Feed, cement and fertiliser plants still stack heavy sacks on pallets by hand, and they can't find the people for it.
We want to offer them a palletizing robot with a vacuum sack gripper, standing on its own pedestal.

1. Volume and price: about 300 a year, as a middle-priced machine.
2. Sacks: up to 750 × 500 × 210 mm and 80 kg. They arrive lying flat on a plain belt with no gaps to reach through.
3. Payload: 120 kg at the tool flange, gripper included.
4. Working space: it must set sacks down on any surface from 150 mm (an empty pallet) to 1.5 m above the floor, from 1.5 to 2.7 m out from its turning axis, and half a turn to either side.
5. The sack stays level throughout, and can be turned half a turn either way.
6. Pace: half a turn with the full load, 2.7 m out, in 2.5 s or less.
7. If the vacuum fails on the way, the sack must not fall to the floor.
8. If the control fails at full turning speed, the turn must be stopped mechanically within 20° past its range, without help from the brakes.
9. Floor: the feet stand within a 1.4 m square. The whole machine weighs no more than 1.7 t.
10. Tool flange to ISO 9409-1-125-6-M10, because some customers will fit grippers of their own.
11. The site provides a separate control cabinet (400 V three-phase for the motors, 24 V for brakes and valves), compressed air at 6 bar, and a blower that gives 0.3 bar of vacuum through a hose of 40 mm bore.
12. The air is dusty all year. Electrical parts need IP54.

## Design

## How far the arm must reach

When a sack is set down, the tool flange stands 717 mm above the surface: 407 mm to the raised suction pad, 100 mm of pad stroke and 210 mm of sack. The worst corner is 2.7 m out on a 1.5 m surface.

The shoulder stands 280 mm ahead of the turning axis and 1,355 mm above the floor. The wrist pivot is 230 mm behind the flange axis and 170 mm above its face. The corner is therefore 2,190 mm out and 1,032 mm up from the shoulder, or 2,421 mm away. Arms of 1,260 and 1,310 mm reach 2,531 mm at their widest allowed angle, 160°. Full reach is 280 + 2,531 + 230 = 3,041 mm.

The forearm lies in the middle plane with the lower arm beside it on the left, so they can fold to 25°.

## Three choices that shape the arm

| Question | Option | Result |
|---|---|---|
| Keep the sack level | Driven pitch axis at the wrist | Holds 154 kg × 9.81 × 0.23 m = 350 N m all day; about 16 kg more at the wrist adds 400 N m at the shoulder. Rejected |
| | Two link parallelograms | Heavier in all, but level without power or control. Chosen |
| Drive the elbow | Motor at the shoulder, with crank and rod | Takes 74 kg off the elbow, but adds pivots and a rod beside the levelling link. Rejected |
| | Motor and reducer on the elbow | Costs 74 × 9.81 × 1.26 = 915 N m at the shoulder. Chosen |
| Catch a sack if vacuum fails | Fork tines under the sack | Cannot pass through a plain belt. Rejected |
| | Lift by suction, then swing a scoop under | Needs a stroke and a swing. Chosen |

A parallelogram loses its hold as it goes flat. With the forearm kept between 20° above and 120° below level, the upper one stays at least 15° from flat. Its top link then pulls 350 / (0.4 × sin 15°) = 3.4 kN.

## What each axis needs and gets

| Axis | Need | Available |
|---|---|---|
| Turret | Loaded arm of about 2,100 kg m² at full reach | 7,840 N m peak, 130°/s |
| Shoulder | 6,770 N m standing at full reach (estimate) | Motor 48 × 191.75 × 0.85 = 7,820; brake 72 × 191.75 = 13,800; reducer 4,900 mean, 12,250 peak |
| Elbow | Below 3,170 N m, even with all 246 kg of payload, wrist and forearm at the wrist pivot | 3,724 N m |
| Flange | Sack 5.4 kg m², gripper about as much | 412 N m, or about 37 rad/s² |

The shoulder reducer is the weak spot: standing torque at full reach exceeds its mean rating. A cell that works mostly far out shortens its life.

At about 25 MPa in the lower arm under peak torque, the reducers set the limit before the casting does.

The turret motor stands beside the axis and drives through a 26:96 spur stage. This leaves the reducer's centre free for cables.

## Stopping a runaway turn

A fixed stop can't allow a full half turn both ways. A 50 mm pin under the turret therefore pushes a swinging dog, which meets a buffer about 1° past either end.

The loaded arm carries ½ × 2,100 × 2.27² = 5.4 kJ. Rubber alone can't take that in the space, so each buffer stands on a soft steel tube, 45 × 3.5 mm. Its wall yields at 456 mm² × 335 MPa = 153 kN or more, 335 MPa being the least for S355 bar over 40 mm thick. Folding at about 170 kN over 36 mm absorbs 6.1 kJ.

The pin force also pushes sideways on the turret reducer's bearings. After a crash, tube and buffer are replaced, and reducer and dog inspected.

## Getting under a sack on a flat belt

The pad's inner area is 73,200 mm². At 0.3 bar it holds 2,200 N, 2.8 times the weight of an 80 kg sack. An air cylinder lifts the sack 100 mm. A curved scoop of 600 mm radius then swings beneath, passing 17 mm above the belt and 17 mm outside the sack's lower corners. Switches let the head down only with the scoop open.

The sector plates that carry the scoop are 760 mm apart, so a 750 mm sack has 5 mm at each end. The belt must present it straight, to within 10 / 500 rad = 1.1°. A plain belt doesn't promise that: the site must agree to guides on it, or the plates must stand further apart.

## Pieces and how they are made

| Family | Material | Process | What it asks of the shape |
|---|---|---|---|
| Pedestal | S235 | Sawn tube, laser-cut plate, welded | Threads and dowel holes drilled after welding |
| Base, turret, link bracket, lower arm | Ductile iron | Sand casting | 1.5° draft, 3 mm machining stock, core openings |
| Forearm, wrist housing, elbow plate, links | A356-T6 | Sand casting | As above |
| Pivot pins and shafts | 42CrMo4 | Turning; bearing seats ground | Seats open to the wheel |
| Spur gears | 16MnCr5 | Hobbing, case hardening | 0.15 mm backlash allowance each; teeth stay unground |
| Gripper plates | 6061-T6 | Laser, milling, drilling | Flat outlines |
| Scoop, its shaft and hubs | Stainless 304 | Laser and rolling; sawing; turning | Constant radius |
| Crush tubes | S355 | Turning | Wall cut in one chucking |

Sand casting suits 300 a year: patterns are affordable and hollow beams come in one piece. Iron ends at the elbow. The castings beyond it are aluminium, since the same forearm in iron would weigh 2.7 times as much.

Motors, cycloidal reducers, bearings, seals, cylinders, valves and hose swivels are bought. The reducers' bolt patterns and bores and the wrist reducer's ratio differ from the catalogue, and must be agreed with the supplier before castings are released.

## Cables and the suction hose

Motor and encoder cables, the air line and the valve cable rise through a 60 mm bore on the turning axis. A free length of 1.4 m spreads the half turn to 129° per metre. Above it the cables of the outer two motors run in conduit along both arms; the air line and the valve cable are tied to the suction hose.

The suction hose is 48 mm across and doesn't fit into that bore beside the cables. It runs outside, from a swivel on the pedestal to one on the gripper. Its slack hangs about 0.8 m behind the turning axis, outside the feet.

## Build and service

1. Weld the pedestal. Build turret, reducer and base upside down, then set them on it.
2. Fit the turret motor and stop. Hang the lower arm on the cheek, then the forearm on the lower arm, each with its reducer already in.
3. Pin the wrist to the forearm. Each link gets its bearings on the bench and is bolted to its lugs whole.
4. Bolt on the gripper; lay cables and hose; close the covers.

Each reducer has a grease nipple on one side and an outlet on the other, so new grease passes through the gears. Once hose, air line and valve cable are off, four screws from above release the gripper. The base floor comes off through the pedestal's 630 mm hand hole.

## Check against the brief

| Target | Verdict |
|---|---|
| 300 a year, middle price | Not costed; castings and bought drives must be priced before release |
| Sack size | A firm sack fits, with 17 mm at the corners and 5 mm at each end, if guides on the belt hold it straight to within 1.1° (without them the plates must stand further apart); a loosely filled one sags and bulges, so to be tested |
| 120 kg payload | Met by motors and brakes; reducer life reduced far out (about 5,900 N m standing at 2.7 m; at that mean torque 6,000 × (4,900 / 5,900)^(10/3) = 3,200 h at rated speed). It has to be worked out for a real cycle, and a larger shoulder reducer chosen if it is too short |
| 80 kg sack | Missed: the gripper is estimated at 41 to 44 kg, so the total is 121 to 124 kg. Scoop, shaft and plates must lose 4 kg, plus what lock and side stops below add; where they can spare it has to be worked out, and the gripper weighed |
| Working space | Met: worst corner 2,421 of 2,531 mm where the scoop can open beside the stack; ±180°. Where it must open above sacks already laid, the wrist needs 210 mm more height: √(2,190² + 1,242²) = 2,518 mm. Pedestal legs 50 mm shorter would leave it about 12 mm short at that corner |
| Level, and turned half a turn | Met by links and flange (±360°); hose bending toward the ends to be tested |
| Half turn in 2.5 s | Drive alone about 2.0 s. Not yet shown with an 80 kg sack: at an assumed friction of 0.5 the pad allows (2,200 / 80 - 9.81) × 0.5 = 8.8 m/s², so about 2.3 s; a leak of 100 m³/h costs 0.02 bar, which leaves 7.9 m/s² and about 2.45 s. A pad of 58,750 mm² inside its foam would allow 6.1 m/s² and need 2.79 s. A turn in 2.5 s takes 6.1 × (2.79 / 2.5)² = 7.6 m/s², or a friction of 7.6 / (2,200 / 80 - 9.81) = 0.43, or 0.48 with that leak; whether that margin is enough, friction tests on dusty sacks must show; if not, the pad must grow |
| Vacuum failure | Scoop catches the sack in slow moves; drop to be tested. Missed in fast turns: its cylinder's 60 N m / (80 kg × 0.48 m) = 1.6 m/s², and more than that toward the open side pushes the scoop open. A spring-set lock must hold it shut, and side stops must keep a firm sack from sliding off its two open edges, which would otherwise take a friction of 7.6 / 9.81 = 0.77; both to be proved by drops in full-speed turns. No cover over the first 100 mm of lift, nor over the last 100 mm (about 300 mm where the scoop must open above sacks already laid); a fence with an interlocked gate must keep people out |
| Runaway stop within 20° | Calculated 18° with the motor's power cut; tube to be crush tested. Missed if the motor keeps driving at its peak of 45 A, against 17 A rated: 35 × 45 / 17 × 35.61 × 96 / 26 × 0.85 = 10,350 N m, which over 0.3 rad adds 3.1 kJ, and the tube has 0.7 kJ to spare. It must take all 8.5 kJ, so fold at about 236 kN over the same 36 mm; pin, dog, lugs and reducer have to be worked out for that force |
| Feet within 1.4 m | Met: 1.24 m |
| 1.7 t | About 1.54 t estimated; to be weighed |
| Tool flange | Met with six M10 on a 125 mm circle, once our adapter plate is off and its 10 mm dowel is drawn from the flange |
| Site supplies | Voltages, air and vacuum fit, if the cabinet's drives also feed the encoders with 5 V; a filter and a changeover valve (suck, blow off) are missing at the blower |
| IP54 | Gaskets and seals throughout; to be tested |

Open points, not yet in the model below:

- All changes named in the table hold up its release.
- The site's supplies name no fence, filter or changeover valve; who provides them must be settled.

design.py (build123d, millimetres) builds the pieces and their assembly, and ends with product, the parts list, where each made piece names the folder of its shop programs. Part 1 of 5:

FILE: design.py
"""Four-axis palletizing robot, 120 kg, on its pedestal, with a vacuum sack gripper."""
import math
from collections import defaultdict, namedtuple
from functools import cache

from build123d import *


# ---- Axes and links. The robot faces -x. In a link's own frame z is its pivot axis, and z = 0 the robot's middle plane.
PEDESTAL, PEDESTAL_H = 1000, 700
SHOULDER_OUT, SHOULDER_H = 280, 655
LOWER_ARM, FOREARM = 1260, 1310
WRIST_OUT, WRIST_DROP = 230, 170
UPPER_SIDE, UPPER_ANGLE = 400, 35  # short side of the upper parallelogram, from forward
LOWER_SIDE, LOWER_ANGLE = 380, 156  # short side of the lower one
LEAN, LIFT, TWIST = -39, 7, 8
SHOULDER_RANGE, ELBOW_RANGE = (-40, 85), (25, 160)
DRAFT, STOCK = 1.5, 3  # of sand castings
N7, K6 = 0.03, 0.02  # interference of bearing rings in their bores and on their shafts
DIAMOND_PINS = {"16x40": (16, 40, 2, 0.15), "10x24": (10, 24, 1.5, 0.05), "8x20": (8, 20, 1, 0.02), "6x24": (6, 24, 1, 0.05)}  # each beside a round dowel or a spigot: across, long, width of its lands, their play
P6 = 0.02  # interference of a diamond pin's shank
PITCH = {3: 0.5, 4: 0.7, 5: 0.8, 6: 1, 8: 1.25, 10: 1.5, 12: 1.75, 16: 2, 20: 2.5}
CLEAR = {3: 3.2, 4: 4.5, 5: 5.5, 6: 6.6, 8: 9, 10: 11, 12: 13.5, 16: 17.5, 20: 22}
HEAD = {3: (5.5, 2.5), 4: (7, 3), 5: (8.5, 4), 6: (10, 5), 8: (13, 6), 10: (16, 8), 12: (18, 10), 16: (24, 14), 20: (30, 17)}  # ISO 4762: across, key

# ---- Bought drives. A reducer's z runs from its output face; bolts are (circle, count, thread); ring is the O-ring in that face;
# planets are (radius of their circle, their own radius). Each ratio is seen from the half that carries the motor.
Reducer = namedtuple("Reducer", "size od spigot carrier width case flange bore case_bolts carrier_bolts ring planets ratio kg")
REDUCERS = {
    "Turret": Reducer("RV-320C hollow", 440, 386, 340, 125, (12, 111), (40, 85), 110, (414, 16, 12), (270, 12, 16), 180, (110, 46), 35.61, 79.5),
    "Shoulder": Reducer("RV-500N", 325, 280, 250, 137, (12, 112), (48, 92), 64, (303, 16, 12), (200, 12, 16), 160, (68, 53), 191.75, 57.2),  # its input gear, 29 across, passes the bore
    "Elbow": Reducer("RV-380N", 295, 250, 218, 131, (12, 108), (44, 86), 64, (273, 16, 10), (160, 18, 12), 100, (69, 32), 139, 44),
    "Flange": Reducer("RV-42N", 159, 133, 118, 66, (6, 54), (20, 42), 40, (146, 16, 6), (98, 12, 8), 76, (39, 14), 57, 6.3)}  # its carrier's screws hold 2100 N m by friction
Motor = namedtuple("Motor", "rating frame flange length cap spigot spigot_h circle bolt shaft shaft_l tap key sockets kg")
MAIN_MOTOR = Motor("5.5 kW 400 V 17 A 35 N m, 3000 rpm, brake 24 V 72 N m", 180, 20, 295, 45, 114.3, 3.2, 200, 12, 35, 79, 10, (10, 8, 40), (235, 317), 30)
SHOULDER_MOTOR = MAIN_MOTOR._replace(rating="7.5 kW 400 V 26 A 48 N m, 4000 rpm, brake 24 V 72 N m", length=310, sockets=(250, 332), kg=36)
WRIST_MOTOR = Motor("1.5 kW 400 V 5 A 9.6 N m, 3000 rpm, brake 24 V 19 N m", 130, 13, 190, 36, 110, 6, 145, 8, 22, 55, 8, (6, 6, 25), (140, 208), 9.5)
MOTOR_OF = {"Turret": ("Main", MAIN_MOTOR), "Shoulder": ("Shoulder", SHOULDER_MOTOR), "Elbow": ("Main", MAIN_MOTOR), "Flange": ("Wrist", WRIST_MOTOR)}
MOTOR_GLAND = (2.2, 1.2)  # wide, deep: for a 1.5 O-ring round each motor's spigot
MODULE, PINION_TEETH, WHEEL_TEETH, PINION_ANGLE = 2.5, 26, 96, 20  # spur stage of axis 1
WHEEL_Z, WHEEL_W, WHEEL_WEB, WHEEL_BORE, WHEEL_CIRCLE = 322, 25, 15, 110, 134
PINION_TOP, PINION_BOTTOM, PINION_W, PINION_HUB, PINION_SHOULDER = 461, 320, 29, 49.8, (56, 33)
PINION_BEARING, CIRCLIP = (50, 80, 16), (47, 2.15)  # a 6010 right above the teeth takes their force; the groove of its DIN 471 ring
QUILL, QUILL_ENDS, QUILL_SEAT, QUILL_GRIP = 96, (351, 486), 32, 0.08  # holds that bearing, and is pressed into the bore that centres the motor
THIN_BEARING, END_FLOAT = (100, 125, 13), 0.4  # 6820, on the centre gear

# ---- Passive pivots. Bearing: bore, outside, width, cup width. Seal: bore, outside, width. Nut: pitch, outside, height.
# Tabs of the DIN 5406 washer: across the outer ones, width of the inner one, from there to the bore's far side. Mouth: the bore for the cap.
Pivot = namedtuple("Pivot", "name number bearing seal nut washer tabs mouth cap circle screws grams")
LINK_PIVOT = Pivot("Link", "32006", (30, 55, 17, 13), (38, 52, 7), (1.5, 45, 7), 1.25, (49, 5, 27.5), 60, 92, 74, 4, 170)
ELBOW_PIVOT = Pivot("Elbow", "32014", (70, 110, 25, 19), (80, 105, 10), (2, 92, 12), 1.5, (98, 8, 66.5), 110, 146, 128, 6, 840)
WRIST_PIVOT = Pivot("Wrist", "32008", (40, 68, 19, 14.5), (50, 65, 8), None, 0, None, 68, 104, 86, 4, 270)
PIVOT_GAP, SEAL_LIP, CUP_SPACER, CAP_SPIGOT, LUG, EYE = 4, 2, 6, 12, 70, 96
# A link's pin ends flush at its lug and stays in the eye with its bearings; a fitted bolt from the lug's back centres it and draws it tight, so a link goes in and out sideways, whole.
# 230 N m on the bolt give 60 kN: the pin's collar lifts at 500 N m, and the top link asks 230 at twice its worst standing load.
BOLT_HEAD, BOLT_PILOT, BOLT_THREAD = (54, 8), (24, 8), (16, 1.5, 21)  # across and long; the thread: size, pitch, depth in the pin
PIN_SOCKET, BOLT_SOCKET = (10.1, 8), (12.1, 12)  # a key in the pin's socket holds it while its nut and its bolt are driven
FORK_IN, FORK_OUT, TIP_HALF, TIP_R, CONE_BACK = 72, 112, 68, 58, 84
WRIST_SHIM = (60, 67.8, 1)  # peeled to set the wrist bearings' preload
TOP_LINK_Z, REAR_LINK_Z, REAR_BOW = -205, -125, 135

# ---- Pedestal
LEG, RAIL, TUBE_WALL, TOP_PLATE, LOW_RAIL_Z = 150, 140, 8, 20, 220
HAND_HOLE = 630  # in the top plate; the base's floor comes off through it, and a driver then reaches cable clip and earth screw
FOOT, FOOT_T, FOOT_SHIFT, ANCHOR, GUSSET = 290, 15, 50, 105, (100, 170, 12)
HOSE_LUG = (50, 12)  # square and thick: on the rear low rail, for the clip of the suction hose's fixed end

# ---- Base and turret, z from the base's underside
BASE, BASE_CUT, BASE_FOOT, BASE_T, BASE_BOLT = 720, 60, 8, 38, (310, 230)
CONE_R, CONE_H, NECK_R, NECK_H, DECK = 316, 175, 236, 250, (150, 191)
REDUCER_Z = 185
PLUG_BOX, PLUG_WINDOW, PLUG_PLATE, PLUG_Z = (460, 180, 200), (244, 108), (320, 170, 4), 106  # out, half width, high
CELL_BOX, CELL_WINDOW, CELL_COVER, CELL_Z = (360, 100, 150), (140, 76), (190, 112, 3), 90
FLOOR, FLOOR_Z, FLOOR_WINDOW, FLOOR_CIRCLE = (624, 3), 10, 560, 603  # closes the base's room from below; the cables' loop glides on it
GASKET_T, GASKET_RECESS, GASKET_W = 6, 4, 10  # each lid of the room seats on metal, and squeezes its gasket by a third
SOCKETS = {"Power socket": (-62, 103), "Encoder socket": (62, 83)}  # heavy-duty sizes 16B and 10B: place, and span of the screws
SOCKET_ROW, BULKHEAD_L, BULKHEADS = 14, 18, {"Signal socket": (62, -34), "Air bulkhead": (0, -34)}  # the gripper's 24 V lines and its air, each in an M16 x 1.5 hole
EARTH_WASHER, EARTH_LUG = (6.4, 11, 0.7), 0.8  # DIN 6798 A
BOARD, BOARD_HOLES, HOLDER_HOLES, STANDOFF = (120, 64, 1.6), (110, 54), [(-19.3, -15), (-19.3, 15)], (4.2, 12)
SLEEVE, SLEEVE_FLANGE, SLEEVE_PILOT, SLEEVE_TOP = (80, 70), (136, 10), 96, 396
LINER_BORE, LINER_COLLAR, BOOT_GROOVE = 60, (76, 20), (2, 5, 9)  # the collar passes the seal clear, ahead of the sleeve's lead-in; its groove: deep, from, to
BOOT_WALL, BOOT_NECK = 2.5, (65, 85)  # the boot's neck, from and to; its bead turns, greased, in the liner's groove as the cables twist
BASE_SUMP, ELBOW_SUMP, FLANGE_SUMP = (164, 13), (88, 20), (64, 13)  # across, deep: they gather the grease that has passed a reducer, for the outlet
# The stop of axis 1: a pin under the turret swings the dog onto a buffer, 1 degree beyond the half turn. The buffer stands on a steel tube, which folds at about 170 kN over 36 mm:
# 6.1 kJ, against the 5.4 kJ of the loaded arm at full reach and speed, without help from the brake. The turret then stands 18 degrees over, the dog at 47 degrees with the pin still on its flank.
# That is 160 kN at the pin: 365 MPa in it, 250 on its seat, 200 in the lug. Tube and buffer are renewed after a crash.
STOP_PIN, STOP_SUNK, STOP_R, BUFFER, DOG_PAD = (50, 126), 80, 284, (50, 30), (30, 10)
DOG_X, DOG_Z, DOG_NOSE, DOG_TAIL, DOG_BUFFER, DOG_W, DOG_T, DOG_SUNK, DOG_SWING = 420, 208, 175, 30, 115, 50, 40, 19, 24
DOG_SCREW = (25, 60, 20, 27)  # ISO 7379: shoulder and thread, each across and long
CRUSH_TUBE, CRUSH_SKEW, BUFFER_EDGE = (45, 3.5, 52, 15), 16, 5  # across, wall, hollow length, closed end; it is turned toward the way the dog goes on
CRUSH_L, STOP_LUG, LUG_STOCK, LUG_CUTTER = sum(CRUSH_TUBE[2:]), (40, 50, (-42, 58)), 2, 18  # the lug: thick, high, from and to beside the tube
# The stops of axes 2 and 3: a cast block with a buffer on each side, between two lugs on the hub, which meet them 2 degrees beyond the range.
# Angle, radius and z place the two buffers; the block and each lug are (from, widest, to) along the axis; turn is the moving link's angle at both ends of its range.
# The shoulder's rear lug stands inboard of the rear link, which sweeps over it when the arm runs into the forward buffer.
ArmStop = namedtuple("ArmStop", "angle radius z block lugs turn")
SHOULDER_STOP = ArmStop(250, 212, (-122, -70), (-150, 0, 0), [(-158, -150, -94), (-97, -92, -43)], [90 - a for a in SHOULDER_RANGE[::-1]])
ELBOW_STOP = ArmStop(140, 193, (-72, -72), (-176, -150, -44), [(-98, 0, 8)] * 2, [a - 180 for a in ELBOW_RANGE])
STOP_BLOCK, OVERRUN = 56, 2
ZERO_PIN = (8, 20, 8)  # across, long, sunk: two on each axis, which a straight edge touches together with the turret ahead, the lower arm upright and the forearm level
TURRET_R, TURRET_LOW, TURRET_TOP, CHAMBER_TOP = 270, 254, 378, 352
RIM_NOTCH = (238, 272, 30)  # the rim's lower edge is set back to this radius and height, but for this angle on each side of the front
FRONT_RIBS, FRONT_RIB = (80, 120), [(245, 284), (267, 284), (294, 356, 6), (280, 368, 6), (245, 368)]  # slanting ribs on each side under the cheek: from the middle plane; radius and height
BLOCK, BLOCK_Y, BLOCK_TOP = (48, 246), (-158, 150), 490
HUB_R, CHEEK, CHEEK_SEAT, ADAPTER = 183, (-22, 55), 0, (290, 20, 150, 262)  # adapter: outside, thick, pilot, bolt circle
BRACKET_FOOT, BRACKET_KNEE, BRACKET_T, BRACKET_BOLTS = (128, 441), (190, 590), 36, (84, 44)
CABLE_PLATE_Y, CABLE_PLATE_T, BRACKET_RIB, SPACER = -303, 10, 58, (25, 11)
SPACER_L = BLOCK_Y[0] - BRACKET_RIB - CABLE_PLATE_Y

# ---- Lower arm, forearm, elbow plate, wrist
ARM_WALL, ARM_PARTING, ARM_INNER, ARM_HUB, ARM_TOP = 10, -150, -124, (-170, -27), (-215, -112)
ARM_SNOUT, ARM_TOP_R = (67, -72, 115), 135
ARM_OUTER = [(-200, -335), (170, -335), (1100, -262), (1128, ARM_TOP[0] - STOCK), (1500, ARM_TOP[0] - STOCK)]
ARM_ROOT = [(90, -56, 176, -45, 36), (240, -58, 170, -92, 28), (450, -56, 140, -128, 14)]  # from the hub into the beam: x, y, width, top, edge radius
ARM_PORTS, ARM_HATCH = [(22, -128, 66), (66, -48, 62)], (700, -50, 116, 60)
ARM_RELIEF_AT, ARM_RELIEF_TILT, ARM_RELIEF_R = (1000, 0, -267), 15, 400  # a scallop in the rear outer edge: the elbow plate passes it with the arm on its forward buffer
ELBOW_SEAT, ELBOW_POCKET, ELBOW_FLANGE = -120, (190, -152), (250, 20, 222)
FORE_WALL, FORE_HUB_R, FORE_HUB, FORE_SIDE, FORE_PAD = 10, 163, (-108, 75), -100, (120, 80, 8, 328, 32)
MOTOR_RECESS_AT, MOTOR_RECESS_D, MOTOR_RECESS_W = (1080, 183), 240, 100  # in the forearm's top: the wrist motor dips into it with the forearm 120 degrees below level
PLATE_PARTING, PLATE_WEB, PLATE_HUB_R = -290, (-312, -268), 86
PLATE_HAUNCH = (-255, 120, 40)  # the web's inner face rises to the rear boss, against the rear link's offset pull: from where, radius there, rise
CUP_R, CUP_WALL, CUP_NECK_R, WRIST_MOTOR_Y, UPRIGHT_Z = 108, 11, 89, -45, -138
TOOL_FLANGE, TOOL_CIRCLE, TOOL_PILOT = (160, 22), 125, 80  # ISO 9409-1-125-6-M10
TOOL_ADAPTER, TOOL_SCREWS, RING_PROUD = (330, 15), (140, 300), 5  # it stays on the flange; the gripper comes off it whole, by four screws from above

# ---- Gripper: z from the top of its beam, y along the scoop's shaft
BEAM, SIDE_PLATE, HANGER, HANGER_Y = (180, 670, 15), (300, 255, 10), (140, 125, 20), 315
SWING_Z, SWING_D, SWING_BEARING, CROSS_PIN = -75, 25, (25, 52, 15), (8, 45)  # shaft, bearings and pins
# Each hanger's foot is milled in one set-up with its bores, and dowelled to the beam. The rotary cylinder is centred by a spigot, and the shaft is relieved inside its pinion,
# which drives it by the cross pin alone: only the two bearings carry the shaft.
HANGER_DOWELS, HANGER_DOWEL, SWING_PILOT, SWING_NECK = (-60, 60), (6, 24, 12), (46, 3), 24.6  # the dowel: across, long, sunk in the foot
HANGER_FOOT = -SWING_Z - BEAM[2]
SCOOP_HEM = (4, 3, 10)  # the leading edge is folded outward, and meets a sack with a radius of 5: flat before it, inner radius, leg
SCOOP_R, SCOOP_ARC, SCOOP_T, SECTOR_Y, SECTOR_T, SWING_RANGE = 600, (-2, 39), 2, 380, 10, (-20, 70)  # the swing, from shut to open
SWING_HUB, HUB_PIN_Y, DRIVE_PIN_Y = (76, 44, 40, 60), 353, 212  # # flange, body, pilot, bolt circle
LIFT_BODY, STROKE, GUIDE_Y, GUIDE_D, GUIDE_L = (75.5, 149), 100, 105, 20, 260  # the cylinder, to ISO 21287, stands on the deck
REED, SWING_REED_X = (6, 5, 30), 145  # each cylinder comes with a switch for each end of its travel: wide, high, long; their place along the rack
HEAD_Z, SUCTION_PLATE, FOAM = -355, (450, 290, 12), (25, 35)  # raised, the foam is 283 above the scoop, and 228 at 250 to the side: room for an 80 kg sack of 750 x 500 x 210
PORT, PORT_AT, SWITCH_AT, GUARD = 36, (68, -66), (-50, -135), (400, 290, 5)

# ---- Dress
HOSE, CUFF = (40, 48), (39, 40)  # the suction hose: bore, outside; its soft cuff: bore before it is stretched, length
SWIVEL_L, SWIVEL_SPIGOT, SWIVEL_BEND = 40, 70, (65, 95)  # in a swivel elbow at each end, the hose turns instead of twisting; its spigots' tips, from the middle of its body
DRESS, CONDUIT, TRUNK, BRANCH, CLIP_BAND, CLIP_W = 58, 38, 37, 17, 3, 22
CLIP_SPACER = (8.4, 20, 20)  # bore, outside, long: keeps the wrist's cables clear of its cap
LOOP_END = -55  # where round axis 1 the cables' loop ends, in its clip


def polar(r, angle):
    return r * math.cos(math.radians(angle)), r * math.sin(math.radians(angle))


def ring_of(circle, count, first=0):
    return [polar(circle / 2, first + 360 * k / count) for k in range(count)]


def corners(w, h):
    return [(a * w / 2, b * h / 2) for a in (-1, 1) for b in (-1, 1)]


def facing(way, x=0, y=0, z=0):
    """A plane through a point that looks along a signed axis."""
    normal = Vector(*(int(way[0] + "1") * (way[1] == name) for name in "XYZ"))
    return Plane((x, y, z), x_dir=(0, 1, 0) if way[1] == "X" else (1, 0, 0), z_dir=normal)


def radial(at, angle, radius, z, parting=None):
    """A plane that looks out from an axis; with a parting it lies on a drafted wall, which has this radius there."""
    lean = 0 if parting is None else math.copysign(DRAFT, z - parting)
    return Plane(at * Rot(0, 0, angle) * Pos(radius - (z - (parting or 0)) * math.tan(math.radians(lean)), 0, z) * Rot(0, 90 - lean, 0))


def levels(p):
    """Heights along a pivot, from the face that its pin stands on."""
    seal = PIVOT_GAP + SEAL_LIP
    back = seal + p.seal[2] + 1
    spacer = back + p.bearing[2]
    cups = (spacer - p.bearing[3], spacer + CUP_SPACER + p.bearing[3])
    top = spacer + CUP_SPACER + p.bearing[2]
    end = math.ceil(top + p.washer + p.nut[2] + 1)
    return namedtuple("Levels", "seal back spacer cups top end face")(seal, back, spacer, cups, top, end, cups[1] + CAP_SPIGOT)


UPPER_CORNER, LOWER_CORNER = polar(UPPER_SIDE, UPPER_ANGLE), polar(LOWER_SIDE, LOWER_ANGLE)
PINION_AT = polar(MODULE * (PINION_TEETH + WHEEL_TEETH) / 2, PINION_ANGLE)
EYE_HALF = (levels(LINK_PIVOT).face - PIVOT_GAP) / 2
PIN_FACE = EYE_HALF + PIVOT_GAP  # from a link's middle plane to the face of its lug
ELBOW_PIN_Z = ARM_TOP[0] - ELBOW_FLANGE[1]
BRACKET_PIVOT = (-SHOULDER_OUT - LOWER_CORNER[0], SHOULDER_H + LOWER_CORNER[1])
OWN_AXIS, AXIS_2, AXIS_3 = Location(), Plane((-SHOULDER_OUT, 0, SHOULDER_H), (-1, 0, 0), (0, 1, 0)).location, Pos(LOWER_ARM, 0)  # in the turret, x forward and y up; in the lower arm

# ---- Machined features. Each lies on a plane that looks out of the metal.
Holes = namedtuple("Holes", "plane spots d depth thread thread_depth pitch counterbore reamed", defaults=(0, 0, 0, None, False))
Seat = namedtuple("Seat", "plane d depth cored start lead", defaults=(0, -STOCK, 0))  # a round step, from start down to depth; a lead-in marks a fit


def tapped(plane, spots, d, engaged, through=0, pitch=0):
    pitch = pitch or PITCH[d]
    deep = math.ceil(engaged + 2 * pitch)
    return Holes(plane, spots, round(d - pitch + 0.01, 1), through or math.ceil(deep + 2 * pitch), d, deep, pitch)


def cleared(plane, spots, d, depth, sunk=0):
    return Holes(plane, spots, CLEAR[d], depth + 1, counterbore=(HEAD[d][0] + (1 if d < 8 else 2), sunk) if sunk else None)


def bolt_ring(bolts):
    return ring_of(bolts[0], bolts[1], 180 / bolts[1])


def zero_hole(plane):
    return Holes(plane, [(0, 0)], ZERO_PIN[0], ZERO_PIN[2] + 2, reamed=True)


def motor_seats(plane, m, depth=8):
    wide, deep = MOTOR_GLAND
    return [Seat(plane, m.spigot + 2 * wide, deep, round(m.spigot) - 10, 0), Seat(plane, m.spigot, depth, round(m.spigot) - 10, deep, 0.3)]


def buffer_holes(stop, axis):
    block = axis * Rot(0, 0, stop.angle) * Pos(stop.radius, 0)
    return {f"buffer {k}": tapped(radial(block, angle, STOP_BLOCK / 2, stop.z[k], stop.block[1]), [(0, 0)], 12, 13) for k, angle in enumerate((90, -90))}


def eye_features(p, plane, outside):
    """Seats and cap screws of a bearing eye; plane is the face that its pin stands on."""
    at, cored = levels(p), p.seal[1] - 14
    mouth, back = plane.offset(at.face), Plane(plane.offset(PIVOT_GAP).origin, plane.x_dir, -plane.z_dir)
    step = CAP_SPIGOT + 0.5 if p.mouth > p.bearing[1] else 0
    return [Seat(mouth, outside + 8, 0, cored), *[Seat(mouth, p.mouth, step, cored, 0, 1)] * bool(step), Seat(mouth, p.bearing[1] - N7, at.face - at.cups[0], cored, step, 0.5 if step else 1),
            Seat(mouth, p.seal[1], at.face - at.seal, cored, at.face - at.cups[0], 0.3),
            Seat(back, outside + 8, 0, cored), Seat(back, p.seal[1] - 6, SEAL_LIP + 0.5, cored, 0)], tapped(mouth, ring_of(p.circle, p.screws, 180 / p.screws), 6, 12)


def lug_face(side):
    """The face of a stop lug, on which the crush tube stands: the edge of its buffer meets the flank of the swung dog."""
    skew = math.radians(CRUSH_SKEW)
    gap = (DOG_PAD[0] / 2 - BUFFER_EDGE) * math.sin(skew) + BUFFER_EDGE * (1 - math.cos(skew))
    pad = Pos(DOG_X, 0) * Rot(0, 0, -side * DOG_SWING) * Pos(-DOG_BUFFER, side * (DOG_W / 2 + gap))
    return radial(pad, -side * (90 + CRUSH_SKEW), -DOG_PAD[1] - CRUSH_L, DOG_Z + DOG_T / 2)


def on_lug(side, beside, behind):
    point = lug_face(1).origin + Vector(beside, behind).rotate(Axis.Z, -DOG_SWING - CRUSH_SKEW)
    return point.X, side * point.Y


LUG_CUTS = [[on_lug(side, end + math.copysign(LUG_CUTTER / 2 + 2, end), behind) for end in STOP_LUG[2]] for side in (1, -1) for behind in (-LUG_CUTTER / 2, STOP_LUG[0] + LUG_CUTTER / 2)]
LUG_FLOOR = PLUG_BOX[2] + 4
R1, R2, R3, R4 = REDUCERS.values()
FLOOR_FACE = facing("-Z", z=FLOOR_Z)
BASE_SEATS = [Seat(facing("+Z", z=NECK_H), 2 * NECK_R + 6, 0, R1.od), Seat(facing("+Z", z=DECK[1]), R1.carrier, DECK[1] - REDUCER_Z, 84, 0, 1),
              Seat(facing("+Z", z=REDUCER_Z), *BASE_SUMP, 84, 0), Seat(facing("+Z", z=REDUCER_Z), SLEEVE_PILOT, REDUCER_Z - DECK[0] + 4, 84, BASE_SUMP[1], 0.5),
              Seat(facing("-Z", z=DECK[0]), 310, 0, 84), Seat(facing("-Z", z=DECK[0]), SLEEVE_PILOT, 4, 84, 0, 2),  # the sleeve's O-ring comes in from below
              Seat(FLOOR_FACE, FLOOR[0] + 4, 0, FLOOR_WINDOW), Seat(FLOOR_FACE, FLOOR_WINDOW + 2 * GASKET_W + 6, GASKET_RECESS, FLOOR_WINDOW, 0),
              Seat(facing("+Z", DOG_X, 0, DOG_Z), DOG_W + 16, 0), *[Seat(facing("-Z", x, y), 250, 0) for x, y in corners(550, 550)]]
BASE_HOLES = {
    "feet": cleared(facing("+Z", z=BASE_T), corners(2 * BASE_BOLT[0], 2 * BASE_BOLT[1]) + corners(2 * BASE_BOLT[1], 2 * BASE_BOLT[0]), 20, BASE_T + STOCK, 3),
    "dowels": Holes(facing("-Z"), [(275, 275), (-275, -275)], 16, 22, reamed=True),
    "carrier": cleared(facing("-Z", z=DECK[0]), bolt_ring(R1.carrier_bolts), 16, 42),
    "sleeve": tapped(facing("-Z", z=DECK[0]), ring_of(120, 4, 45), 6, 10),
    "post": tapped(facing("-Z", z=DECK[0] - STOCK), [polar(195, -LOOP_END)], 8, 16)._replace(counterbore=(28, STOCK)),
    "eye bolts": tapped(facing("+Z", z=BASE_T), corners(600, 600), 20, BASE_T)._replace(counterbore=(42, 3)),  # for lifting the whole robot
    "outlet": tapped(radial(OWN_AXIS, 60, NECK_R + 14, 168), [(0, 0)], 20, 23, 180, 1.5),
    "zero": zero_hole(radial(OWN_AXIS, 130, NECK_R + 0.5, 232)),
    "plate": tapped(facing("+X", PLUG_BOX[0], 0, PLUG_Z), [(u, v) for u in (-145, 0, 145) for v in (-75, 75)], 6, 10),
    "floor": tapped(FLOOR_FACE, ring_of(FLOOR_CIRCLE, 12, 15), 6, 9),
    "cover": tapped(facing("+Y", 0, CELL_BOX[0], CELL_Z), corners(168, 94), 6, 10),
    "earth": tapped(facing("-Z", z=DECK[0]), [polar(100, 30)], 6, 11),
    "dog": tapped(facing("+Z", DOG_X, 0, DOG_Z), [(0, 0)], DOG_SCREW[2], 42, 52)._replace(counterbore=(DOG_SCREW[0], DOG_SUNK)),
    **{f"lug {k}": cleared(Plane(lug_face(side).offset(-STOP_LUG[0]).location * Rot(180, 0, 0)), [(0, 0)], 8, STOP_LUG[0]) for k, side in enumerate((1, -1))},
    "fixture": Holes(facing("+Z", z=BASE_T), [(-340, 120), (-340, -120), (120, -340), (150, 340)], 9, BASE_T)}  # to screw the casting to the machine's table

TURRET_FACE = REDUCER_Z + R1.flange[1]
UNDER, MOTOR_PAD = facing("-Z", z=TURRET_LOW), facing("+Z", *PINION_AT, BLOCK_TOP)
CHEEK_LEFT, CHEEK_RIGHT = facing("-Y", -SHOULDER_OUT, CHEEK[0], SHOULDER_H), facing("+Y", -SHOULDER_OUT, CHEEK[1], SHOULDER_H)
BRACKET_PAD = facing("-Y", BRACKET_FOOT[0], BLOCK_Y[0], BRACKET_FOOT[1])
PIN_SEAT = facing("-Z", -STOP_R, 0, TURRET_LOW + 2)
TRUNK_PAD = (HUB_R + 2, 15)  # behind and above axis 2: its clip holds the harness upright over axis 1
TURRET_SEATS = [Seat(UNDER, R1.od + 6, TURRET_FACE - TURRET_LOW, R1.spigot - 12, 0),
                Seat(facing("-Z", z=TURRET_FACE), R1.spigot, 30, R1.spigot - 12, 0, 1),
                Seat(facing("-Z", z=CHAMBER_TOP), THIN_BEARING[1] + 0.02, THIN_BEARING[2] + END_FLOAT, 78, 0, 1), Seat(facing("-Z", z=CHAMBER_TOP + THIN_BEARING[2]), 112, 2, 78, 0),
                Seat(facing("-Z", z=CHAMBER_TOP + THIN_BEARING[2]), 100, 12, 78, 2, 1),
                Seat(PIN_SEAT, STOP_PIN[0], STOP_SUNK - 2, 36, 0, 1.5), Seat(MOTOR_PAD, 270, 0, 104, -7), *motor_seats(MOTOR_PAD, MAIN_MOTOR, QUILL_SEAT),
                Seat(CHEEK_LEFT, R2.od + 6, 14, R2.od - 4, 0), Seat(CHEEK_LEFT, R2.od + 6, 17, R2.carrier - 30, 14), Seat(CHEEK_LEFT, R2.carrier - 20, 17, 136, 14),
                Seat(CHEEK_LEFT, R2.carrier, CHEEK_SEAT - CHEEK[0], 136, 17, 1), *[Seat(facing("-Y", BRACKET_FOOT[0] + u, BLOCK_Y[0], BRACKET_FOOT[1]), 96, 0) for u in (-33, 0, 33)],
                Seat(CHEEK_RIGHT, ADAPTER[0] + 14, 0, 136), Seat(CHEEK_RIGHT, ADAPTER[2], 12, 136, 0, 1)]
TURRET_HOLES = {
    "case": tapped(facing("-Z", z=TURRET_FACE), bolt_ring(R1.case_bolts), 12, 20),
    "motor": tapped(MOTOR_PAD, ring_of(MAIN_MOTOR.circle, 4, 45), 12, 20),
    "carrier": cleared(CHEEK_RIGHT, bolt_ring(R2.carrier_bolts), 16, 66, 18),
    "adapter": tapped(CHEEK_RIGHT, ring_of(ADAPTER[3], 8, 22.5), 10, 16),
    "bracket": tapped(BRACKET_PAD, corners(*BRACKET_BOLTS), 16, 25),
    "dowels": Holes(BRACKET_PAD, [(-62, 0), (62, 0)], 10, 16, reamed=True),
    "grease": tapped(facing("+Z", z=TURRET_TOP), [(-20, 190), (-20, -190)], 10, 16, 30, 1)._replace(counterbore=(22, 7)),
    "inlet": tapped(radial(AXIS_2, -30, HUB_R, 16), [(0, 0)], 12, 10, HUB_R - 85, 1.5),
    "post": tapped(radial(AXIS_2 * Pos(0, TRUNK_PAD[1]), 180, TRUNK_PAD[0], 32, 0), [(0, 0)], 8, 12),
    "front eye bolt": tapped(radial(AXIS_2, 90, HUB_R, 22), [(0, 0)], 16, 27), "rear eye bolt": tapped(facing("+Z", 150, -110, BLOCK_TOP + 4.5), [(0, 0)], 16, 23),
    "zero": zero_hole(radial(OWN_AXIS, 130, TURRET_R, 281)), "shoulder zero": zero_hole(radial(AXIS_2, 55, HUB_R, 10)), **buffer_holes(SHOULDER_STOP, AXIS_2),
    "fixture": Holes(facing("+Z", z=TURRET_TOP), corners(250, 420), 9, 62), "fixture out": Holes(facing("-Z", z=RIM_NOTCH[1]), corners(250, 420), 9, 48)}

# The bracket's z points to the robot's left, from the pad on the turret.
BRACKET_SEATS = [Seat(facing("-Z", *BRACKET_FOOT), 176, 0), Seat(facing("-Z", *BRACKET_PIVOT), EYE + 8, 0), Seat(facing("-Z", *BRACKET_PIVOT), 30, LUG + 0.5, 0, 0, 1),
                 Seat(facing("+Z", *BRACKET_PIVOT, LUG), EYE + 8, 0)]
BRACKET_HOLES = {"foot": cleared(facing("+Z", *BRACKET_FOOT, BRACKET_T + 2), corners(*BRACKET_BOLTS), 16, BRACKET_T + 2, 2),
                 "dowels": Holes(facing("-Z", *BRACKET_FOOT), TURRET_HOLES["dowels"].spots, 10, 16, reamed=True),
                 "plate": tapped(facing("+Z", z=BRACKET_RIB), [(160, 525), (208, 572), (172, 572)], 10, 18)}

HUB_FACE, ELBOW_IN, ELBOW_OUT = facing("+Z", z=ARM_HUB[1]), facing("+Z", LOWER_ARM, 0, ARM_TOP[1]), facing("-Z", LOWER_ARM, 0, ARM_TOP[0])
HUB_SEAT = facing("+Z", z=CHEEK_SEAT - R2.flange[1])
ARM_SEATS = [Seat(HUB_FACE, 2 * HUB_R + 6, 0, R2.od - 6), Seat(HUB_FACE, R2.od + 3, ARM_HUB[1] + R2.flange[1] - 4, R2.od - 6, 0), Seat(HUB_SEAT, R2.od + 3, 0, R2.spigot - 10, -4),
             Seat(HUB_SEAT, R2.spigot, 23, R2.spigot - 10, 0, 1), Seat(ELBOW_IN, 2 * ARM_TOP_R + 4, 0), Seat(ELBOW_IN, R3.carrier, ARM_TOP[1] - ELBOW_SEAT, 0, 0, 1),
             Seat(facing("+Z", LOWER_ARM, 0, ELBOW_SEAT), *ELBOW_SUMP, 0, 0),
             Seat(ELBOW_OUT, ELBOW_FLANGE[0] + 6, 0, ELBOW_POCKET[0] - 12), Seat(ELBOW_OUT, ELBOW_POCKET[0] + 4, 8, ELBOW_POCKET[0] - 12, 0, 1)]
ARM_CLIPS = [(350, -2, -327), (830, -5, -290), (470, -82, -318), (740, -125, -297), (778, 12, -291), (728, 24, -295)]  # bosses: two for the conduit, two for the hose, two spare
ARM_HOLES = {"case": tapped(HUB_SEAT, bolt_ring(R2.case_bolts), 12, 21),
             "carrier": cleared(facing("-Z", LOWER_ARM, 0, ELBOW_POCKET[1]), bolt_ring(R3.carrier_bolts), 12, 44, 1),
             "shaft": tapped(ELBOW_OUT, ring_of(ELBOW_FLANGE[2], 8, 22.5), 10, 16),
             "outlet": tapped(radial(OWN_AXIS, 180, HUB_R + 1, -130), [(0, 0)], 20, 12, 50, 1.5), "elbow outlet": tapped(radial(AXIS_3, 0, ARM_TOP_R - 2.5, -136), [(0, 0)], 10, 11, 89, 1),
             "eye bolt": tapped(radial(AXIS_3, -45, ARM_TOP_R, -182), [(0, 0)], 16, 24),
             "zero": zero_hole(radial(OWN_AXIS, -35, HUB_R - 2, -38)), "elbow zero": zero_hole(radial(AXIS_3, 15, ARM_TOP_R, -156)), **buffer_holes(ELBOW_STOP, AXIS_3),
             **{f"clip {k}": tapped(facing("-Z", *at), [(0, 0)], 8, 17, 26) for k, at in enumerate(ARM_CLIPS)},
             "fixture": Holes(facing("+Z", z=ARM_INNER), [(400, -140), (440, 25), (840, 40), (940, -120)], 9, 16),
             "fixture out": Holes(facing("-Z", z=-320), [(400, 140), (440, -25), (840, -40), (940, 120)], 9, 66)}

FORE_LEFT, FORE_RIGHT, FORE_SEAT = facing("-Z", z=FORE_HUB[0]), facing("+Z", z=FORE_HUB[1]), facing("-Z", z=ELBOW_SEAT + R3.flange[1])
FORE_SEATS = [Seat(FORE_LEFT, 2 * FORE_HUB_R + 6, 0, R3.od - 6), Seat(FORE_LEFT, R3.od + 3, ELBOW_SEAT + R3.flange[1] - FORE_HUB[0] - 4, R3.od - 6, 0), Seat(FORE_SEAT, R3.od + 3, 0, R3.spigot - 10, -4),
              Seat(FORE_SEAT, R3.spigot, 25, R3.spigot - 10, 0, 1), Seat(facing("-Z", FOREARM, 0, -TIP_HALF), 104, 0, 28), Seat(facing("-Z", FOREARM, 0, -TIP_HALF), WRIST_PIVOT.bearing[0] + 2 * K6, 2 * TIP_HALF + 0.5, 28, 0, 1),
              Seat(FORE_RIGHT, 290, 0, 104), *motor_seats(FORE_RIGHT, MAIN_MOTOR), Seat(facing("+Z", FOREARM, 0, TIP_HALF), 104, 0, 28)]
FORE_CLIPS = [(215, 20, 74), (640, 35, 74), (1080, 22, 70)]
FORE_HOLES = {"case": tapped(FORE_SEAT, bolt_ring(R3.case_bolts), 10, 23),
              "motor": tapped(FORE_RIGHT, ring_of(MAIN_MOTOR.circle, 4, 45), 12, 25),
              "grease": tapped(FORE_RIGHT, [(0, 108), (0, -108)], 10, 9, 56, 1),
              "lock": tapped(facing("+Y", FOREARM, TIP_R, 0), [(0, 0)], 10, 39, 47),
              "eye bolt": tapped(facing("+Y", 50, 160, 14), [(0, 0)], 16, 23), "zero": zero_hole(radial(OWN_AXIS, 105, FORE_HUB_R - 1.5, -96)),
              **{f"clip {k}": tapped(facing("+Z", *at), [(0, 0)], 8, 18, 26) for k, at in enumerate(FORE_CLIPS)},
              "fixture": Holes(facing("+Z", z=75), [(380, 100), (400, -20), (1150, 5)], 9, 30),
              "fixture out": Holes(facing("-Z", z=-100), [(380, -100), (400, 20), (1150, -5)], 9, 56)}

PLATE_FRONT, PLATE_REAR = facing("+Z", *UPPER_CORNER, TOP_LINK_Z - PIN_FACE), facing("+Z", *LOWER_CORNER, REAR_LINK_Z - PIN_FACE)
PLATE_SEATS, PLATE_CAP_HOLES = eye_features(ELBOW_PIVOT, facing("-Z", z=ELBOW_PIN_Z), 2 * PLATE_HUB_R)
PLATE_SEATS += [Seat(PLATE_FRONT, EYE + 8, 0), Seat(PLATE_FRONT, 30, LUG + 0.5, 0, 0, 1), Seat(PLATE_REAR, EYE + 8, 0), Seat(PLATE_REAR, 30, LUG + 0.5, 0, 0, 1),
                Seat(facing("-Z", *UPPER_CORNER, PLATE_WEB[0]), 60, PLATE_FRONT.origin.Z - LUG - PLATE_WEB[0], 20, 0),
                Seat(facing("-Z", *LOWER_CORNER, PLATE_WEB[0]), 60, PLATE_REAR.origin.Z - LUG - PLATE_WEB[0], 20, 0)]
PLATE_HOLES = {"cap": PLATE_CAP_HOLES, "clip": tapped(facing("-Z", 225, 162, PLATE_WEB[0]), [(0, 0)], 8, 13),
               "fixture": Holes(facing("-Z", z=PLATE_WEB[0]), [(150, -109), (112, -25), (255, -190), (-200, -106), (-135, -81), (-105, 15)], 9, 46)}

LUG_FACE = facing("-Z", *UPPER_CORNER, TOP_LINK_Z + PIN_FACE)
OUTPUT_Y = TOOL_FLANGE[1] - WRIST_DROP
SKIRT, WRIST_SEAT, WRIST_PAD = facing("-Y", WRIST_OUT, OUTPUT_Y + 5), facing("-Y", WRIST_OUT, OUTPUT_Y + R4.flange[1]), facing("+Y", WRIST_OUT, WRIST_MOTOR_Y)
FORK_FACES = [facing("+Z", z=FORK_OUT), facing("-Z", z=-FORK_OUT)]
WRIST_CLIP = (112, -12, FORK_OUT - 8)
WRIST_SEATS = [*[s for face in FORK_FACES for s in (Seat(face, 2 * TIP_R + 6, 0, 46), Seat(face, WRIST_PIVOT.bearing[1] - N7, FORK_OUT - CONE_BACK + 1, 46, 0, 1),
                                                    Seat(face, WRIST_PIVOT.seal[1], FORK_OUT - FORK_IN - SEAL_LIP, 46, FORK_OUT - CONE_BACK + 1, 0.3), Seat(face, 59, FORK_OUT - FORK_IN + 1, 46, FORK_OUT - FORK_IN - SEAL_LIP))],
               Seat(LUG_FACE, EYE + 8, 0), Seat(LUG_FACE, 30, LUG + 0.5, 0, 0, 1), Seat(facing("+Z", *UPPER_CORNER, -FORK_IN - 12), 60, -FORK_IN - 12 - LUG_FACE.origin.Z - LUG, 0, 0),
               Seat(SKIRT, 2 * CUP_NECK_R + 6, 0, R4.od - 6), Seat(SKIRT, R4.od + 3, R4.flange[1] - 9, R4.od - 6, 0), Seat(WRIST_SEAT, R4.od + 3, 0, R4.spigot - 10, -4), Seat(WRIST_SEAT, R4.spigot, 14, R4.spigot - 10, 0, 1),
               Seat(WRIST_PAD, 176, 0, 100), *motor_seats(WRIST_PAD, WRIST_MOTOR)]
WRIST_HOLES = {"right cap": tapped(FORK_FACES[0], ring_of(WRIST_PIVOT.circle, 4, 45), 6, 12), "left cap": tapped(FORK_FACES[1], ring_of(WRIST_PIVOT.circle, 4, 45), 6, 12),
               "case": tapped(WRIST_SEAT, bolt_ring(R4.case_bolts), 6, 13), "motor": tapped(WRIST_PAD, ring_of(WRIST_MOTOR.circle, 4, 45), 8, 17),
               "zero": zero_hole(facing("+X", WRIST_OUT + CUP_NECK_R, -133)), "clip": tapped(facing("+Z", *WRIST_CLIP), [(0, 0)], 8, 14),
               "fixture": Holes(facing("-Z", z=UPRIGHT_Z), [(76, -36), (76, 36), (262, -100), (282, -168)], 9, 68), "fixture out": Holes(facing("+Z", z=FORK_OUT - 8), [(76, -36), (76, 36)], 9, 36),
               "grease": tapped(facing("-Z", WRIST_OUT, -81, -CUP_NECK_R), [(0, 0)], 10, 10, 36, 1)._replace(counterbore=(16, 1.5)),
               "drain": tapped(facing("+Z", WRIST_OUT, -81, CUP_NECK_R), [(0, 0)], 10, 10, 36, 1)._replace(counterbore=(16, 1.5))}

LINK_EYES = {"rear": [eye_features(LINK_PIVOT, facing("+Z", x, 0, -PIN_FACE), EYE) for x in (0, LOWER_ARM)],
             "top": [eye_features(LINK_PIVOT, facing("+Z", z=-PIN_FACE), EYE), eye_features(LINK_PIVOT, facing("-Z", FOREARM, 0, PIN_FACE), EYE)]}
LINK_BAR = {"rear": (66, 22), "top": (54, 20)}  # deep, half thick
LINK_HOLES = {"top": tapped(facing("-Z", z=-LINK_BAR["top"][1]), [(110, 12), (430, -12), (800, -12), (1140, 12)], 8, 13, 42),  # the second for the hose's clip; all four for the fixture
              "rear": Holes(facing("+Z", z=LINK_BAR["rear"][1]), [(130, 52), (LOWER_ARM / 2, REAR_BOW), (LOWER_ARM - 130, 52)], 9, 45)}  # for the fixture


# ---- Features that many pieces share. Those that take a mode work on the part that is being built.
def spin(profile, at=Plane.XY, mode=Mode.ADD):
    """Revolves (radius, height[, corner radius]) points about the plane's normal."""
    revolve(at * (Plane.XZ * outline(profile)), Axis(at.origin, at.z_dir), mode=mode)


def outline(points):
    """A polygon of (x, y[, corner radius]) points."""
    turn = sum(a[0] * b[1] - a[1] * b[0] for a, b in zip(points, [*points[1:], points[0]]))
    with BuildSketch() as sketch:
        Polygon(*[p[:2] for p in points][::1 if turn > 0 else -1], align=None)
        for p in points:
            if len(p) > 2:
                fillet(sketch.vertices().sort_by_distance((p[0], p[1], 0))[0], p[2])
    return sketch.sketch.face()


def belt(circles):
    """The outline drawn taut, anticlockwise, round (x, y, radius) circles; it passes inside those of negative radius."""
    runs = []
    for (x0, y0, r0), (x1, y1, r1) in zip(circles, [*circles[1:], circles[0]]):
        angle = math.degrees(math.atan2(y1 - y0, x1 - x0) - math.acos((r0 - r1) / math.hypot(x1 - x0, y1 - y0)))
        runs.append((Vector(x0, y0) + Vector(polar(r0, angle)), Vector(x1, y1) + Vector(polar(r1, angle))))
    return Face(Wire([e for (a, b), (c, _) in zip(runs, [*runs[1:], runs[0]]) for e in (Edge.make_line(a, b), Edge.make_tangent_arc(b, b - a, c))]))


def disc(x, y, d):
    return Pos(x, y) * Face(Wire.make_circle(d / 2))


def panel(w, h, r, x=0, y=0):
    return outline([(x + a * w / 2, y + b * h / 2, r)[:3 if r else 2] for a, b in ((-1, -1), (1, -1), (1, 1), (-1, 1))])


def slot(a, b, w):
    return belt([(*a, w / 2), (*b, w / 2)])


def prism(face, z0, z1, at=Plane.XY):
    return at * Solid.extrude(Pos(0, 0, z0) * face, (0, 0, z1 - z0))


def drafted(face, z0, z1, edge=0, draft=DRAFT, at=Plane.XY):
    """The face drawn from z0 toward z1, narrowing by the draft, with its far edges rounded."""
    solid = Solid.extrude_taper(face, (0, 0, abs(z1 - z0)), draft)
    if edge:
        solid = solid.fillet(edge, solid.faces().sort_by(Axis.Z)[-1].edges())
    return at * (Pos(0, 0, z0) * (solid if z1 > z0 else solid.mirror(Plane.XY)))


def slab(face, z0, parting, z1, edge=0, at=Plane.XY):
    """A cast wall from z0 to z1, widest at the parting."""
    return drafted(face, parting, z1, edge, at=at).fuse(drafted(face, parting, z0, edge, at=at)).solid()


def barrel(x, y, d, z0, parting, z1, edge=2, at=Plane.XY, mode=Mode.ADD):
    """A cast boss, widest at the parting."""
    lean = math.tan(math.radians(DRAFT))
    spin([(0, z0), (d / 2 - lean * (parting - z0), z0, edge), (d / 2, parting), (d / 2 - lean * (z1 - parting), z1, edge), (0, z1)], Plane(at.location * Pos(x, y)), mode)


def mill_seats(seats):
    for s in seats:
        r = s.d / 2
        mouth = [(r, -s.start - s.lead), (r + s.lead + 0.2, 0.2 - s.start)] if s.lead else [(r, 0.2 - s.start)]
        spin([(0, -s.depth), (r, -s.depth), *mouth, (0, 0.2 - s.start)], s.plane, Mode.SUBTRACT)


def drill(*groups):
    for h in groups:
        steps = [s for s in (h.counterbore, h.thread and (h.thread, h.thread_depth), (h.d, h.depth)) if s]
        tops = [-0.5, *(deep for _, deep in steps)]
        profile = [(0, 0.5), *[p for (d, deep), top in zip(steps, tops) for p in ((d / 2, -top), (d / 2, -deep))], (0, -h.depth - (0 if h.reamed else 0.3 * h.d))]
        tool = Solid.revolve(Plane.XZ * outline(profile), 360, Axis.Z)
        add([h.plane * (Pos(*spot) * tool) for spot in h.spots], mode=Mode.SUBTRACT)


def bore(d, z0, z1, spots=((0, 0),), at=Plane.XY, mode=Mode.SUBTRACT):
    add([prism(disc(x, y, d), z0, z1, at) for x, y in spots], mode=mode)


def stud(d, z0, z1, spots=((0, 0),), at=Plane.XY):
    bore(d, z0, z1, spots, at, Mode.ADD)


def hexagon(across):
    return outline(ring_of(across / math.cos(math.pi / 6), 6))


def sleeve(inside, outside, z0, z1, c=0.5):
    a, b = inside / 2, outside / 2
    return [(a + c, z0), (b - c, z0), (b, z0 + c), (b, z1 - c), (b - c, z1), (a + c, z1), (a, z1 - c), (a, z0 + c)]


def blend(builder, radius):
    """Fillets the seam that the last feature made."""
    fillet(builder.edges(Select.NEW), radius)


def stop_block(stop, axis, end):
    """From beside the hub out to this radius."""
    start = stop.radius - BUFFER[0] / 2 - 2
    add(axis * Rot(0, 0, stop.angle) * drafted(panel(end - start, STOP_BLOCK, 6, (start + end) / 2), stop.block[1], stop.block[0 if stop.z[0] < stop.block[1] else 2], 1.5))


def stop_lugs(stop, hub):
    for side, turn, lug in zip((1, -1), stop.turn, stop.lugs):
        face = STOP_BLOCK / 2 + BUFFER[1] - abs(lug[1] - stop.block[1]) * math.tan(math.radians(DRAFT))
        ramp = [(hub - 70, face, 6), (stop.radius + 14, face, 6), (stop.radius + 6, face + 28, 14), (*polar(hub - 8, 55), 14), (*polar(hub - 60, 55), 6)]
        add(Rot(0, 0, stop.angle - turn + side * OVERRUN) * slab(outline([(x, side * y, r) for x, y, r in ramp]), *lug, 2))


# ---- Castings: the skin, the cored rooms with their prints, then the machined piece.
LEFT = Plane.XZ  # x and z of the turret, looking to the robot's left


@cache
def base_skin():
    half, cut = BASE / 2, BASE / 2 - BASE_CUT
    plate = outline([(a * x, b * y, 40) for a, b in ((1, 1), (-1, 1), (-1, -1), (1, -1)) for x, y in ((half, cut), (cut, half))[::a * b]])
    with BuildPart() as skin:
        add(drafted(plate, BASE_FOOT, BASE_T, 4))
        for k in range(4):
            add(Rot(0, 0, 90 * k) * drafted(outline([(half - 1, 192, 6), (half - 1, cut, 40), (cut, half - 1, 40), (192, half - 1, 6), (192, 255, 6), (255, 192, 6)]), BASE_FOOT, -STOCK, draft=5))
        spin([(0, 20), (CONE_R + 12, 20), (CONE_R + 12, BASE_T), (CONE_R, BASE_T + 1, 12), (NECK_R + 2, CONE_H, 40), (NECK_R, NECK_H + STOCK),
              (R1.od / 2 + 4, NECK_H + STOCK), (R1.od / 2 + 2.4, DECK[1], 4), (0, DECK[1])])
        add(drafted(panel(PLUG_BOX[0] - 110, 2 * PLUG_BOX[1], 4, (PLUG_BOX[0] + 130) / 2), BASE_FOOT, PLUG_BOX[2], 3).cut(prism(disc(0, 0, R1.od + 16), DECK[1] - 10, NECK_H)))
        add(drafted(panel(2 * CELL_BOX[1] + 6, CELL_BOX[0] - 170, 4, 0, (CELL_BOX[0] + 190) / 2), BASE_FOOT, CELL_BOX[2], 3))
        add(drafted(disc(DOG_X, 0, DOG_W + 12), PLUG_BOX[2] - 10, DOG_Z + STOCK, 2, 10))
        thick, high, (near, far) = STOP_LUG
        lug = [(near, -LUG_STOCK - 1), (far, -LUG_STOCK - 1), (far, thick + LUG_STOCK + 1), (-10, thick + LUG_STOCK + 1), (near, 15)]
        for side in (1, -1):
            add(drafted(outline([(*on_lug(side, *corner), 4) for corner in lug]), PLUG_BOX[2] - 2, PLUG_BOX[2] + high, 2))
    return skin.part


def round_window(window, margin):
    return panel(window[0] + 2 * margin, window[1] + 2 * margin, 10 + margin)

@cache
def base_room():
    with BuildPart() as room:
        spin([(0, -40), (FLOOR_WINDOW / 2 - 4, -40), (FLOOR_WINDOW / 2, BASE_FOOT), (FLOOR_WINDOW / 2 - 1.5, 66), (232, DECK[0] - STOCK, 20), (45, DECK[0] - STOCK), (44, DECK[1] + 30), (0, DECK[1] + 30)])
        add(drafted(panel(224, 2 * PLUG_BOX[1] - 36, 12, PLUG_BOX[0] - 134), 28, PLUG_BOX[2] - 34, 8))
        add(drafted(panel(2 * CELL_BOX[1] - 26, 140, 12, 0, CELL_BOX[0] - 92), 28, CELL_BOX[2] - 15, 8))
        for lid, window in (("plate", PLUG_WINDOW), ("cover", CELL_WINDOW)):
            add(prism(round_window(window, 0), -30, 5, BASE_HOLES[lid].plane))
            add(prism(round_window(window, GASKET_W + 1), -GASKET_RECESS, 5, BASE_HOLES[lid].plane))
        add(drafted(panel(100, 2 * PLUG_BOX[1] + 30, 0, PLUG_BOX[0]), BASE_FOOT, PLUG_BOX[2]).split(facing("+X", PLUG_BOX[0])))
        add(drafted(panel(2 * CELL_BOX[1] + 30, 100, 0, 0, CELL_BOX[0]), BASE_FOOT, CELL_BOX[2]).split(facing("+Y", 0, CELL_BOX[0])))
    return room.part


@cache
def make_base():
    with BuildPart() as base:
        add(base_skin())
        add(base_room(), mode=Mode.SUBTRACT)
        mill_seats(BASE_SEATS)
        add([prism(slot(*cut, LUG_CUTTER), LUG_FLOOR, LUG_FLOOR + STOP_LUG[1]) for cut in LUG_CUTS], mode=Mode.SUBTRACT)
        drill(*BASE_HOLES.values())
    return base.part


def roof(z, way=1):
    """What lies beyond a level face of the turret once it has its draft to both sides of the middle plane."""
    fall = 400 * math.tan(math.radians(DRAFT))
    return prism(outline([(0, z), (400, z - way * fall), (400, z + way * 200), (-400, z + way * 200), (-400, z - way * fall)]), -500, 500, Plane.YZ)


@cache
def turret_skin():
    x = -SHOULDER_OUT
    cheek = belt([(x, SHOULDER_H, HUB_R), (-668, 330, -320), (-245, 330, 48), (-110, 350, 30), (40, 500, -140)])
    with BuildPart() as skin:
        spin([(0, TURRET_LOW), (TURRET_R, TURRET_LOW), (TURRET_R, 290, 4), (259, 298, 4), (259, 320, 4), (267, 328, 4), (267, TURRET_TOP - 16, 8), (254, TURRET_TOP + 2), (0, TURRET_TOP + 2)])
        add(roof(TURRET_TOP), mode=Mode.SUBTRACT)
        spin([(0, 360), (125, 360), (44, 389), (0, 389)])
        add(slab(cheek, -CHEEK[1], 0, -CHEEK[0], 12, LEFT))
        barrel(x, SHOULDER_H, ADAPTER[0] + 8, -CHEEK[1] - STOCK, 0, 10, 2, LEFT)
        hip = slab(outline([(-262, 340), (-66, 340), (-104, 500), (-352, 500)]), -170, 0, 170, at=LEFT)
        add(hip & prism(outline([(-150, 340), (165, 340), (165, 366), (75, 415, 90), (44, 500), (-10, 500), (-35, 420, 80), (-150, 366)]), -400, 0, Plane.YZ)
            & Solid.revolve(Plane.XZ * outline([(0, 340), (240, 340), (345, 500), (0, 500)]), 360, Axis.Z))
        block = slab(panel(BLOCK[1] - BLOCK[0], 160, 10, sum(BLOCK) / 2, BLOCK_TOP + 7 - 80), -BLOCK_Y[1], 0, -BLOCK_Y[0] - 4, 6, LEFT)
        add(block & prism(disc(0, 0, 524), 300, 520))
        add(drafted(slot((BRACKET_FOOT[0] - 33, BRACKET_FOOT[1]), (BRACKET_FOOT[0] + 33, BRACKET_FOOT[1]), 90), 120, STOCK - BLOCK_Y[0], at=LEFT))
        add(slab(outline([(-335, TURRET_LOW + 1), (-250, TURRET_LOW + 1), (-240, 300), (-250, 362), (-312, 362), (-335, 335, 30)]), -50, 0, 50, 3, LEFT))  # the stop pin's boss
        bulge = Solid.revolve(Plane.XZ * outline(FRONT_RIB), 360, Axis.Z)
        add([bulge & prism(panel(200, 20, 0, -TURRET_R, side * y), TURRET_LOW, TURRET_TOP) for y in FRONT_RIBS for side in (-1, 1)])
        add(AXIS_2 * slab(panel(30, 40, 6, 15 - TRUNK_PAD[0], TRUNK_PAD[1]), -8, 0, 48, 2))
        stop_block(SHOULDER_STOP, AXIS_2, 320)
    return skin.part


@cache
def turret_rooms():
    with BuildPart() as chamber:
        spin([(0, 200), (250, 200), (TURRET_R, TURRET_LOW), (R1.od / 2, TURRET_LOW), (R1.od / 2, TURRET_FACE - STOCK), (R1.spigot / 2 - STOCK, TURRET_FACE - STOCK),
              (R1.spigot / 2 - STOCK, 310), (225, 316, 12), (225, CHAMBER_TOP, 12), (44, CHAMBER_TOP), (44, 389), (20, 425), (0, 430)])
        add(roof(205, -1), mode=Mode.SUBTRACT)
        for start, end in ((RIM_NOTCH[2] - 180, 80), (100, 180 - RIM_NOTCH[2])):  # the rim also stays whole on the right, where the sprue stands
            notch = outline([(RIM_NOTCH[0], TURRET_LOW), (TURRET_R, TURRET_LOW), (TURRET_R, RIM_NOTCH[1]), (*RIM_NOTCH[:2], 2)])
            revolve(Rot(0, 0, start) * (Plane.XZ * notch), Axis.Z, end - start)
        add(drafted(outline([(68, -112, 15), (180, -112, 15), (216, -30, 60), (216, 40, 60), (172, 128, 15), (68, 128, 15)]), 330, 454, 10))
        spin([(0, 400), (54, 400), (54, BLOCK_TOP + 25), (0, BLOCK_TOP + 45)], facing("+Z", *PINION_AT))
        spin([(0, 42), (34, 38), (38, 0), (22, 0), (20, 2 + STOCK - STOP_SUNK, 3), (0, 2 + STOCK - STOP_SUNK)], PIN_SEAT)
        loft([Pos(0, 0, z) * panel(w, h, r, x, y) for z, w, h, r, x, y in ((340, 100, 130, 40, -150, 12), (400, 138, 76, 25, -176, 16), (465, 164, 36, 15, -200, 17))])
    with BuildPart() as eye:
        spin([(0, 20), (R2.od / 2 - 2, 20), (R2.od / 2, 0), (R2.od / 2, -14), (72, -14), (72, -80), (70, -110), (0, -110)], CHEEK_LEFT)
        stud(16, 60 - HUB_R, 88 - HUB_R, at=TURRET_HOLES["inlet"].plane)
    return chamber.part, eye.part


@cache
def make_turret():
    with BuildPart() as turret:
        add(turret_skin())
        add(turret_rooms(), mode=Mode.SUBTRACT)
        mill_seats(TURRET_SEATS)
        drill(*TURRET_HOLES.values())
    return turret.part
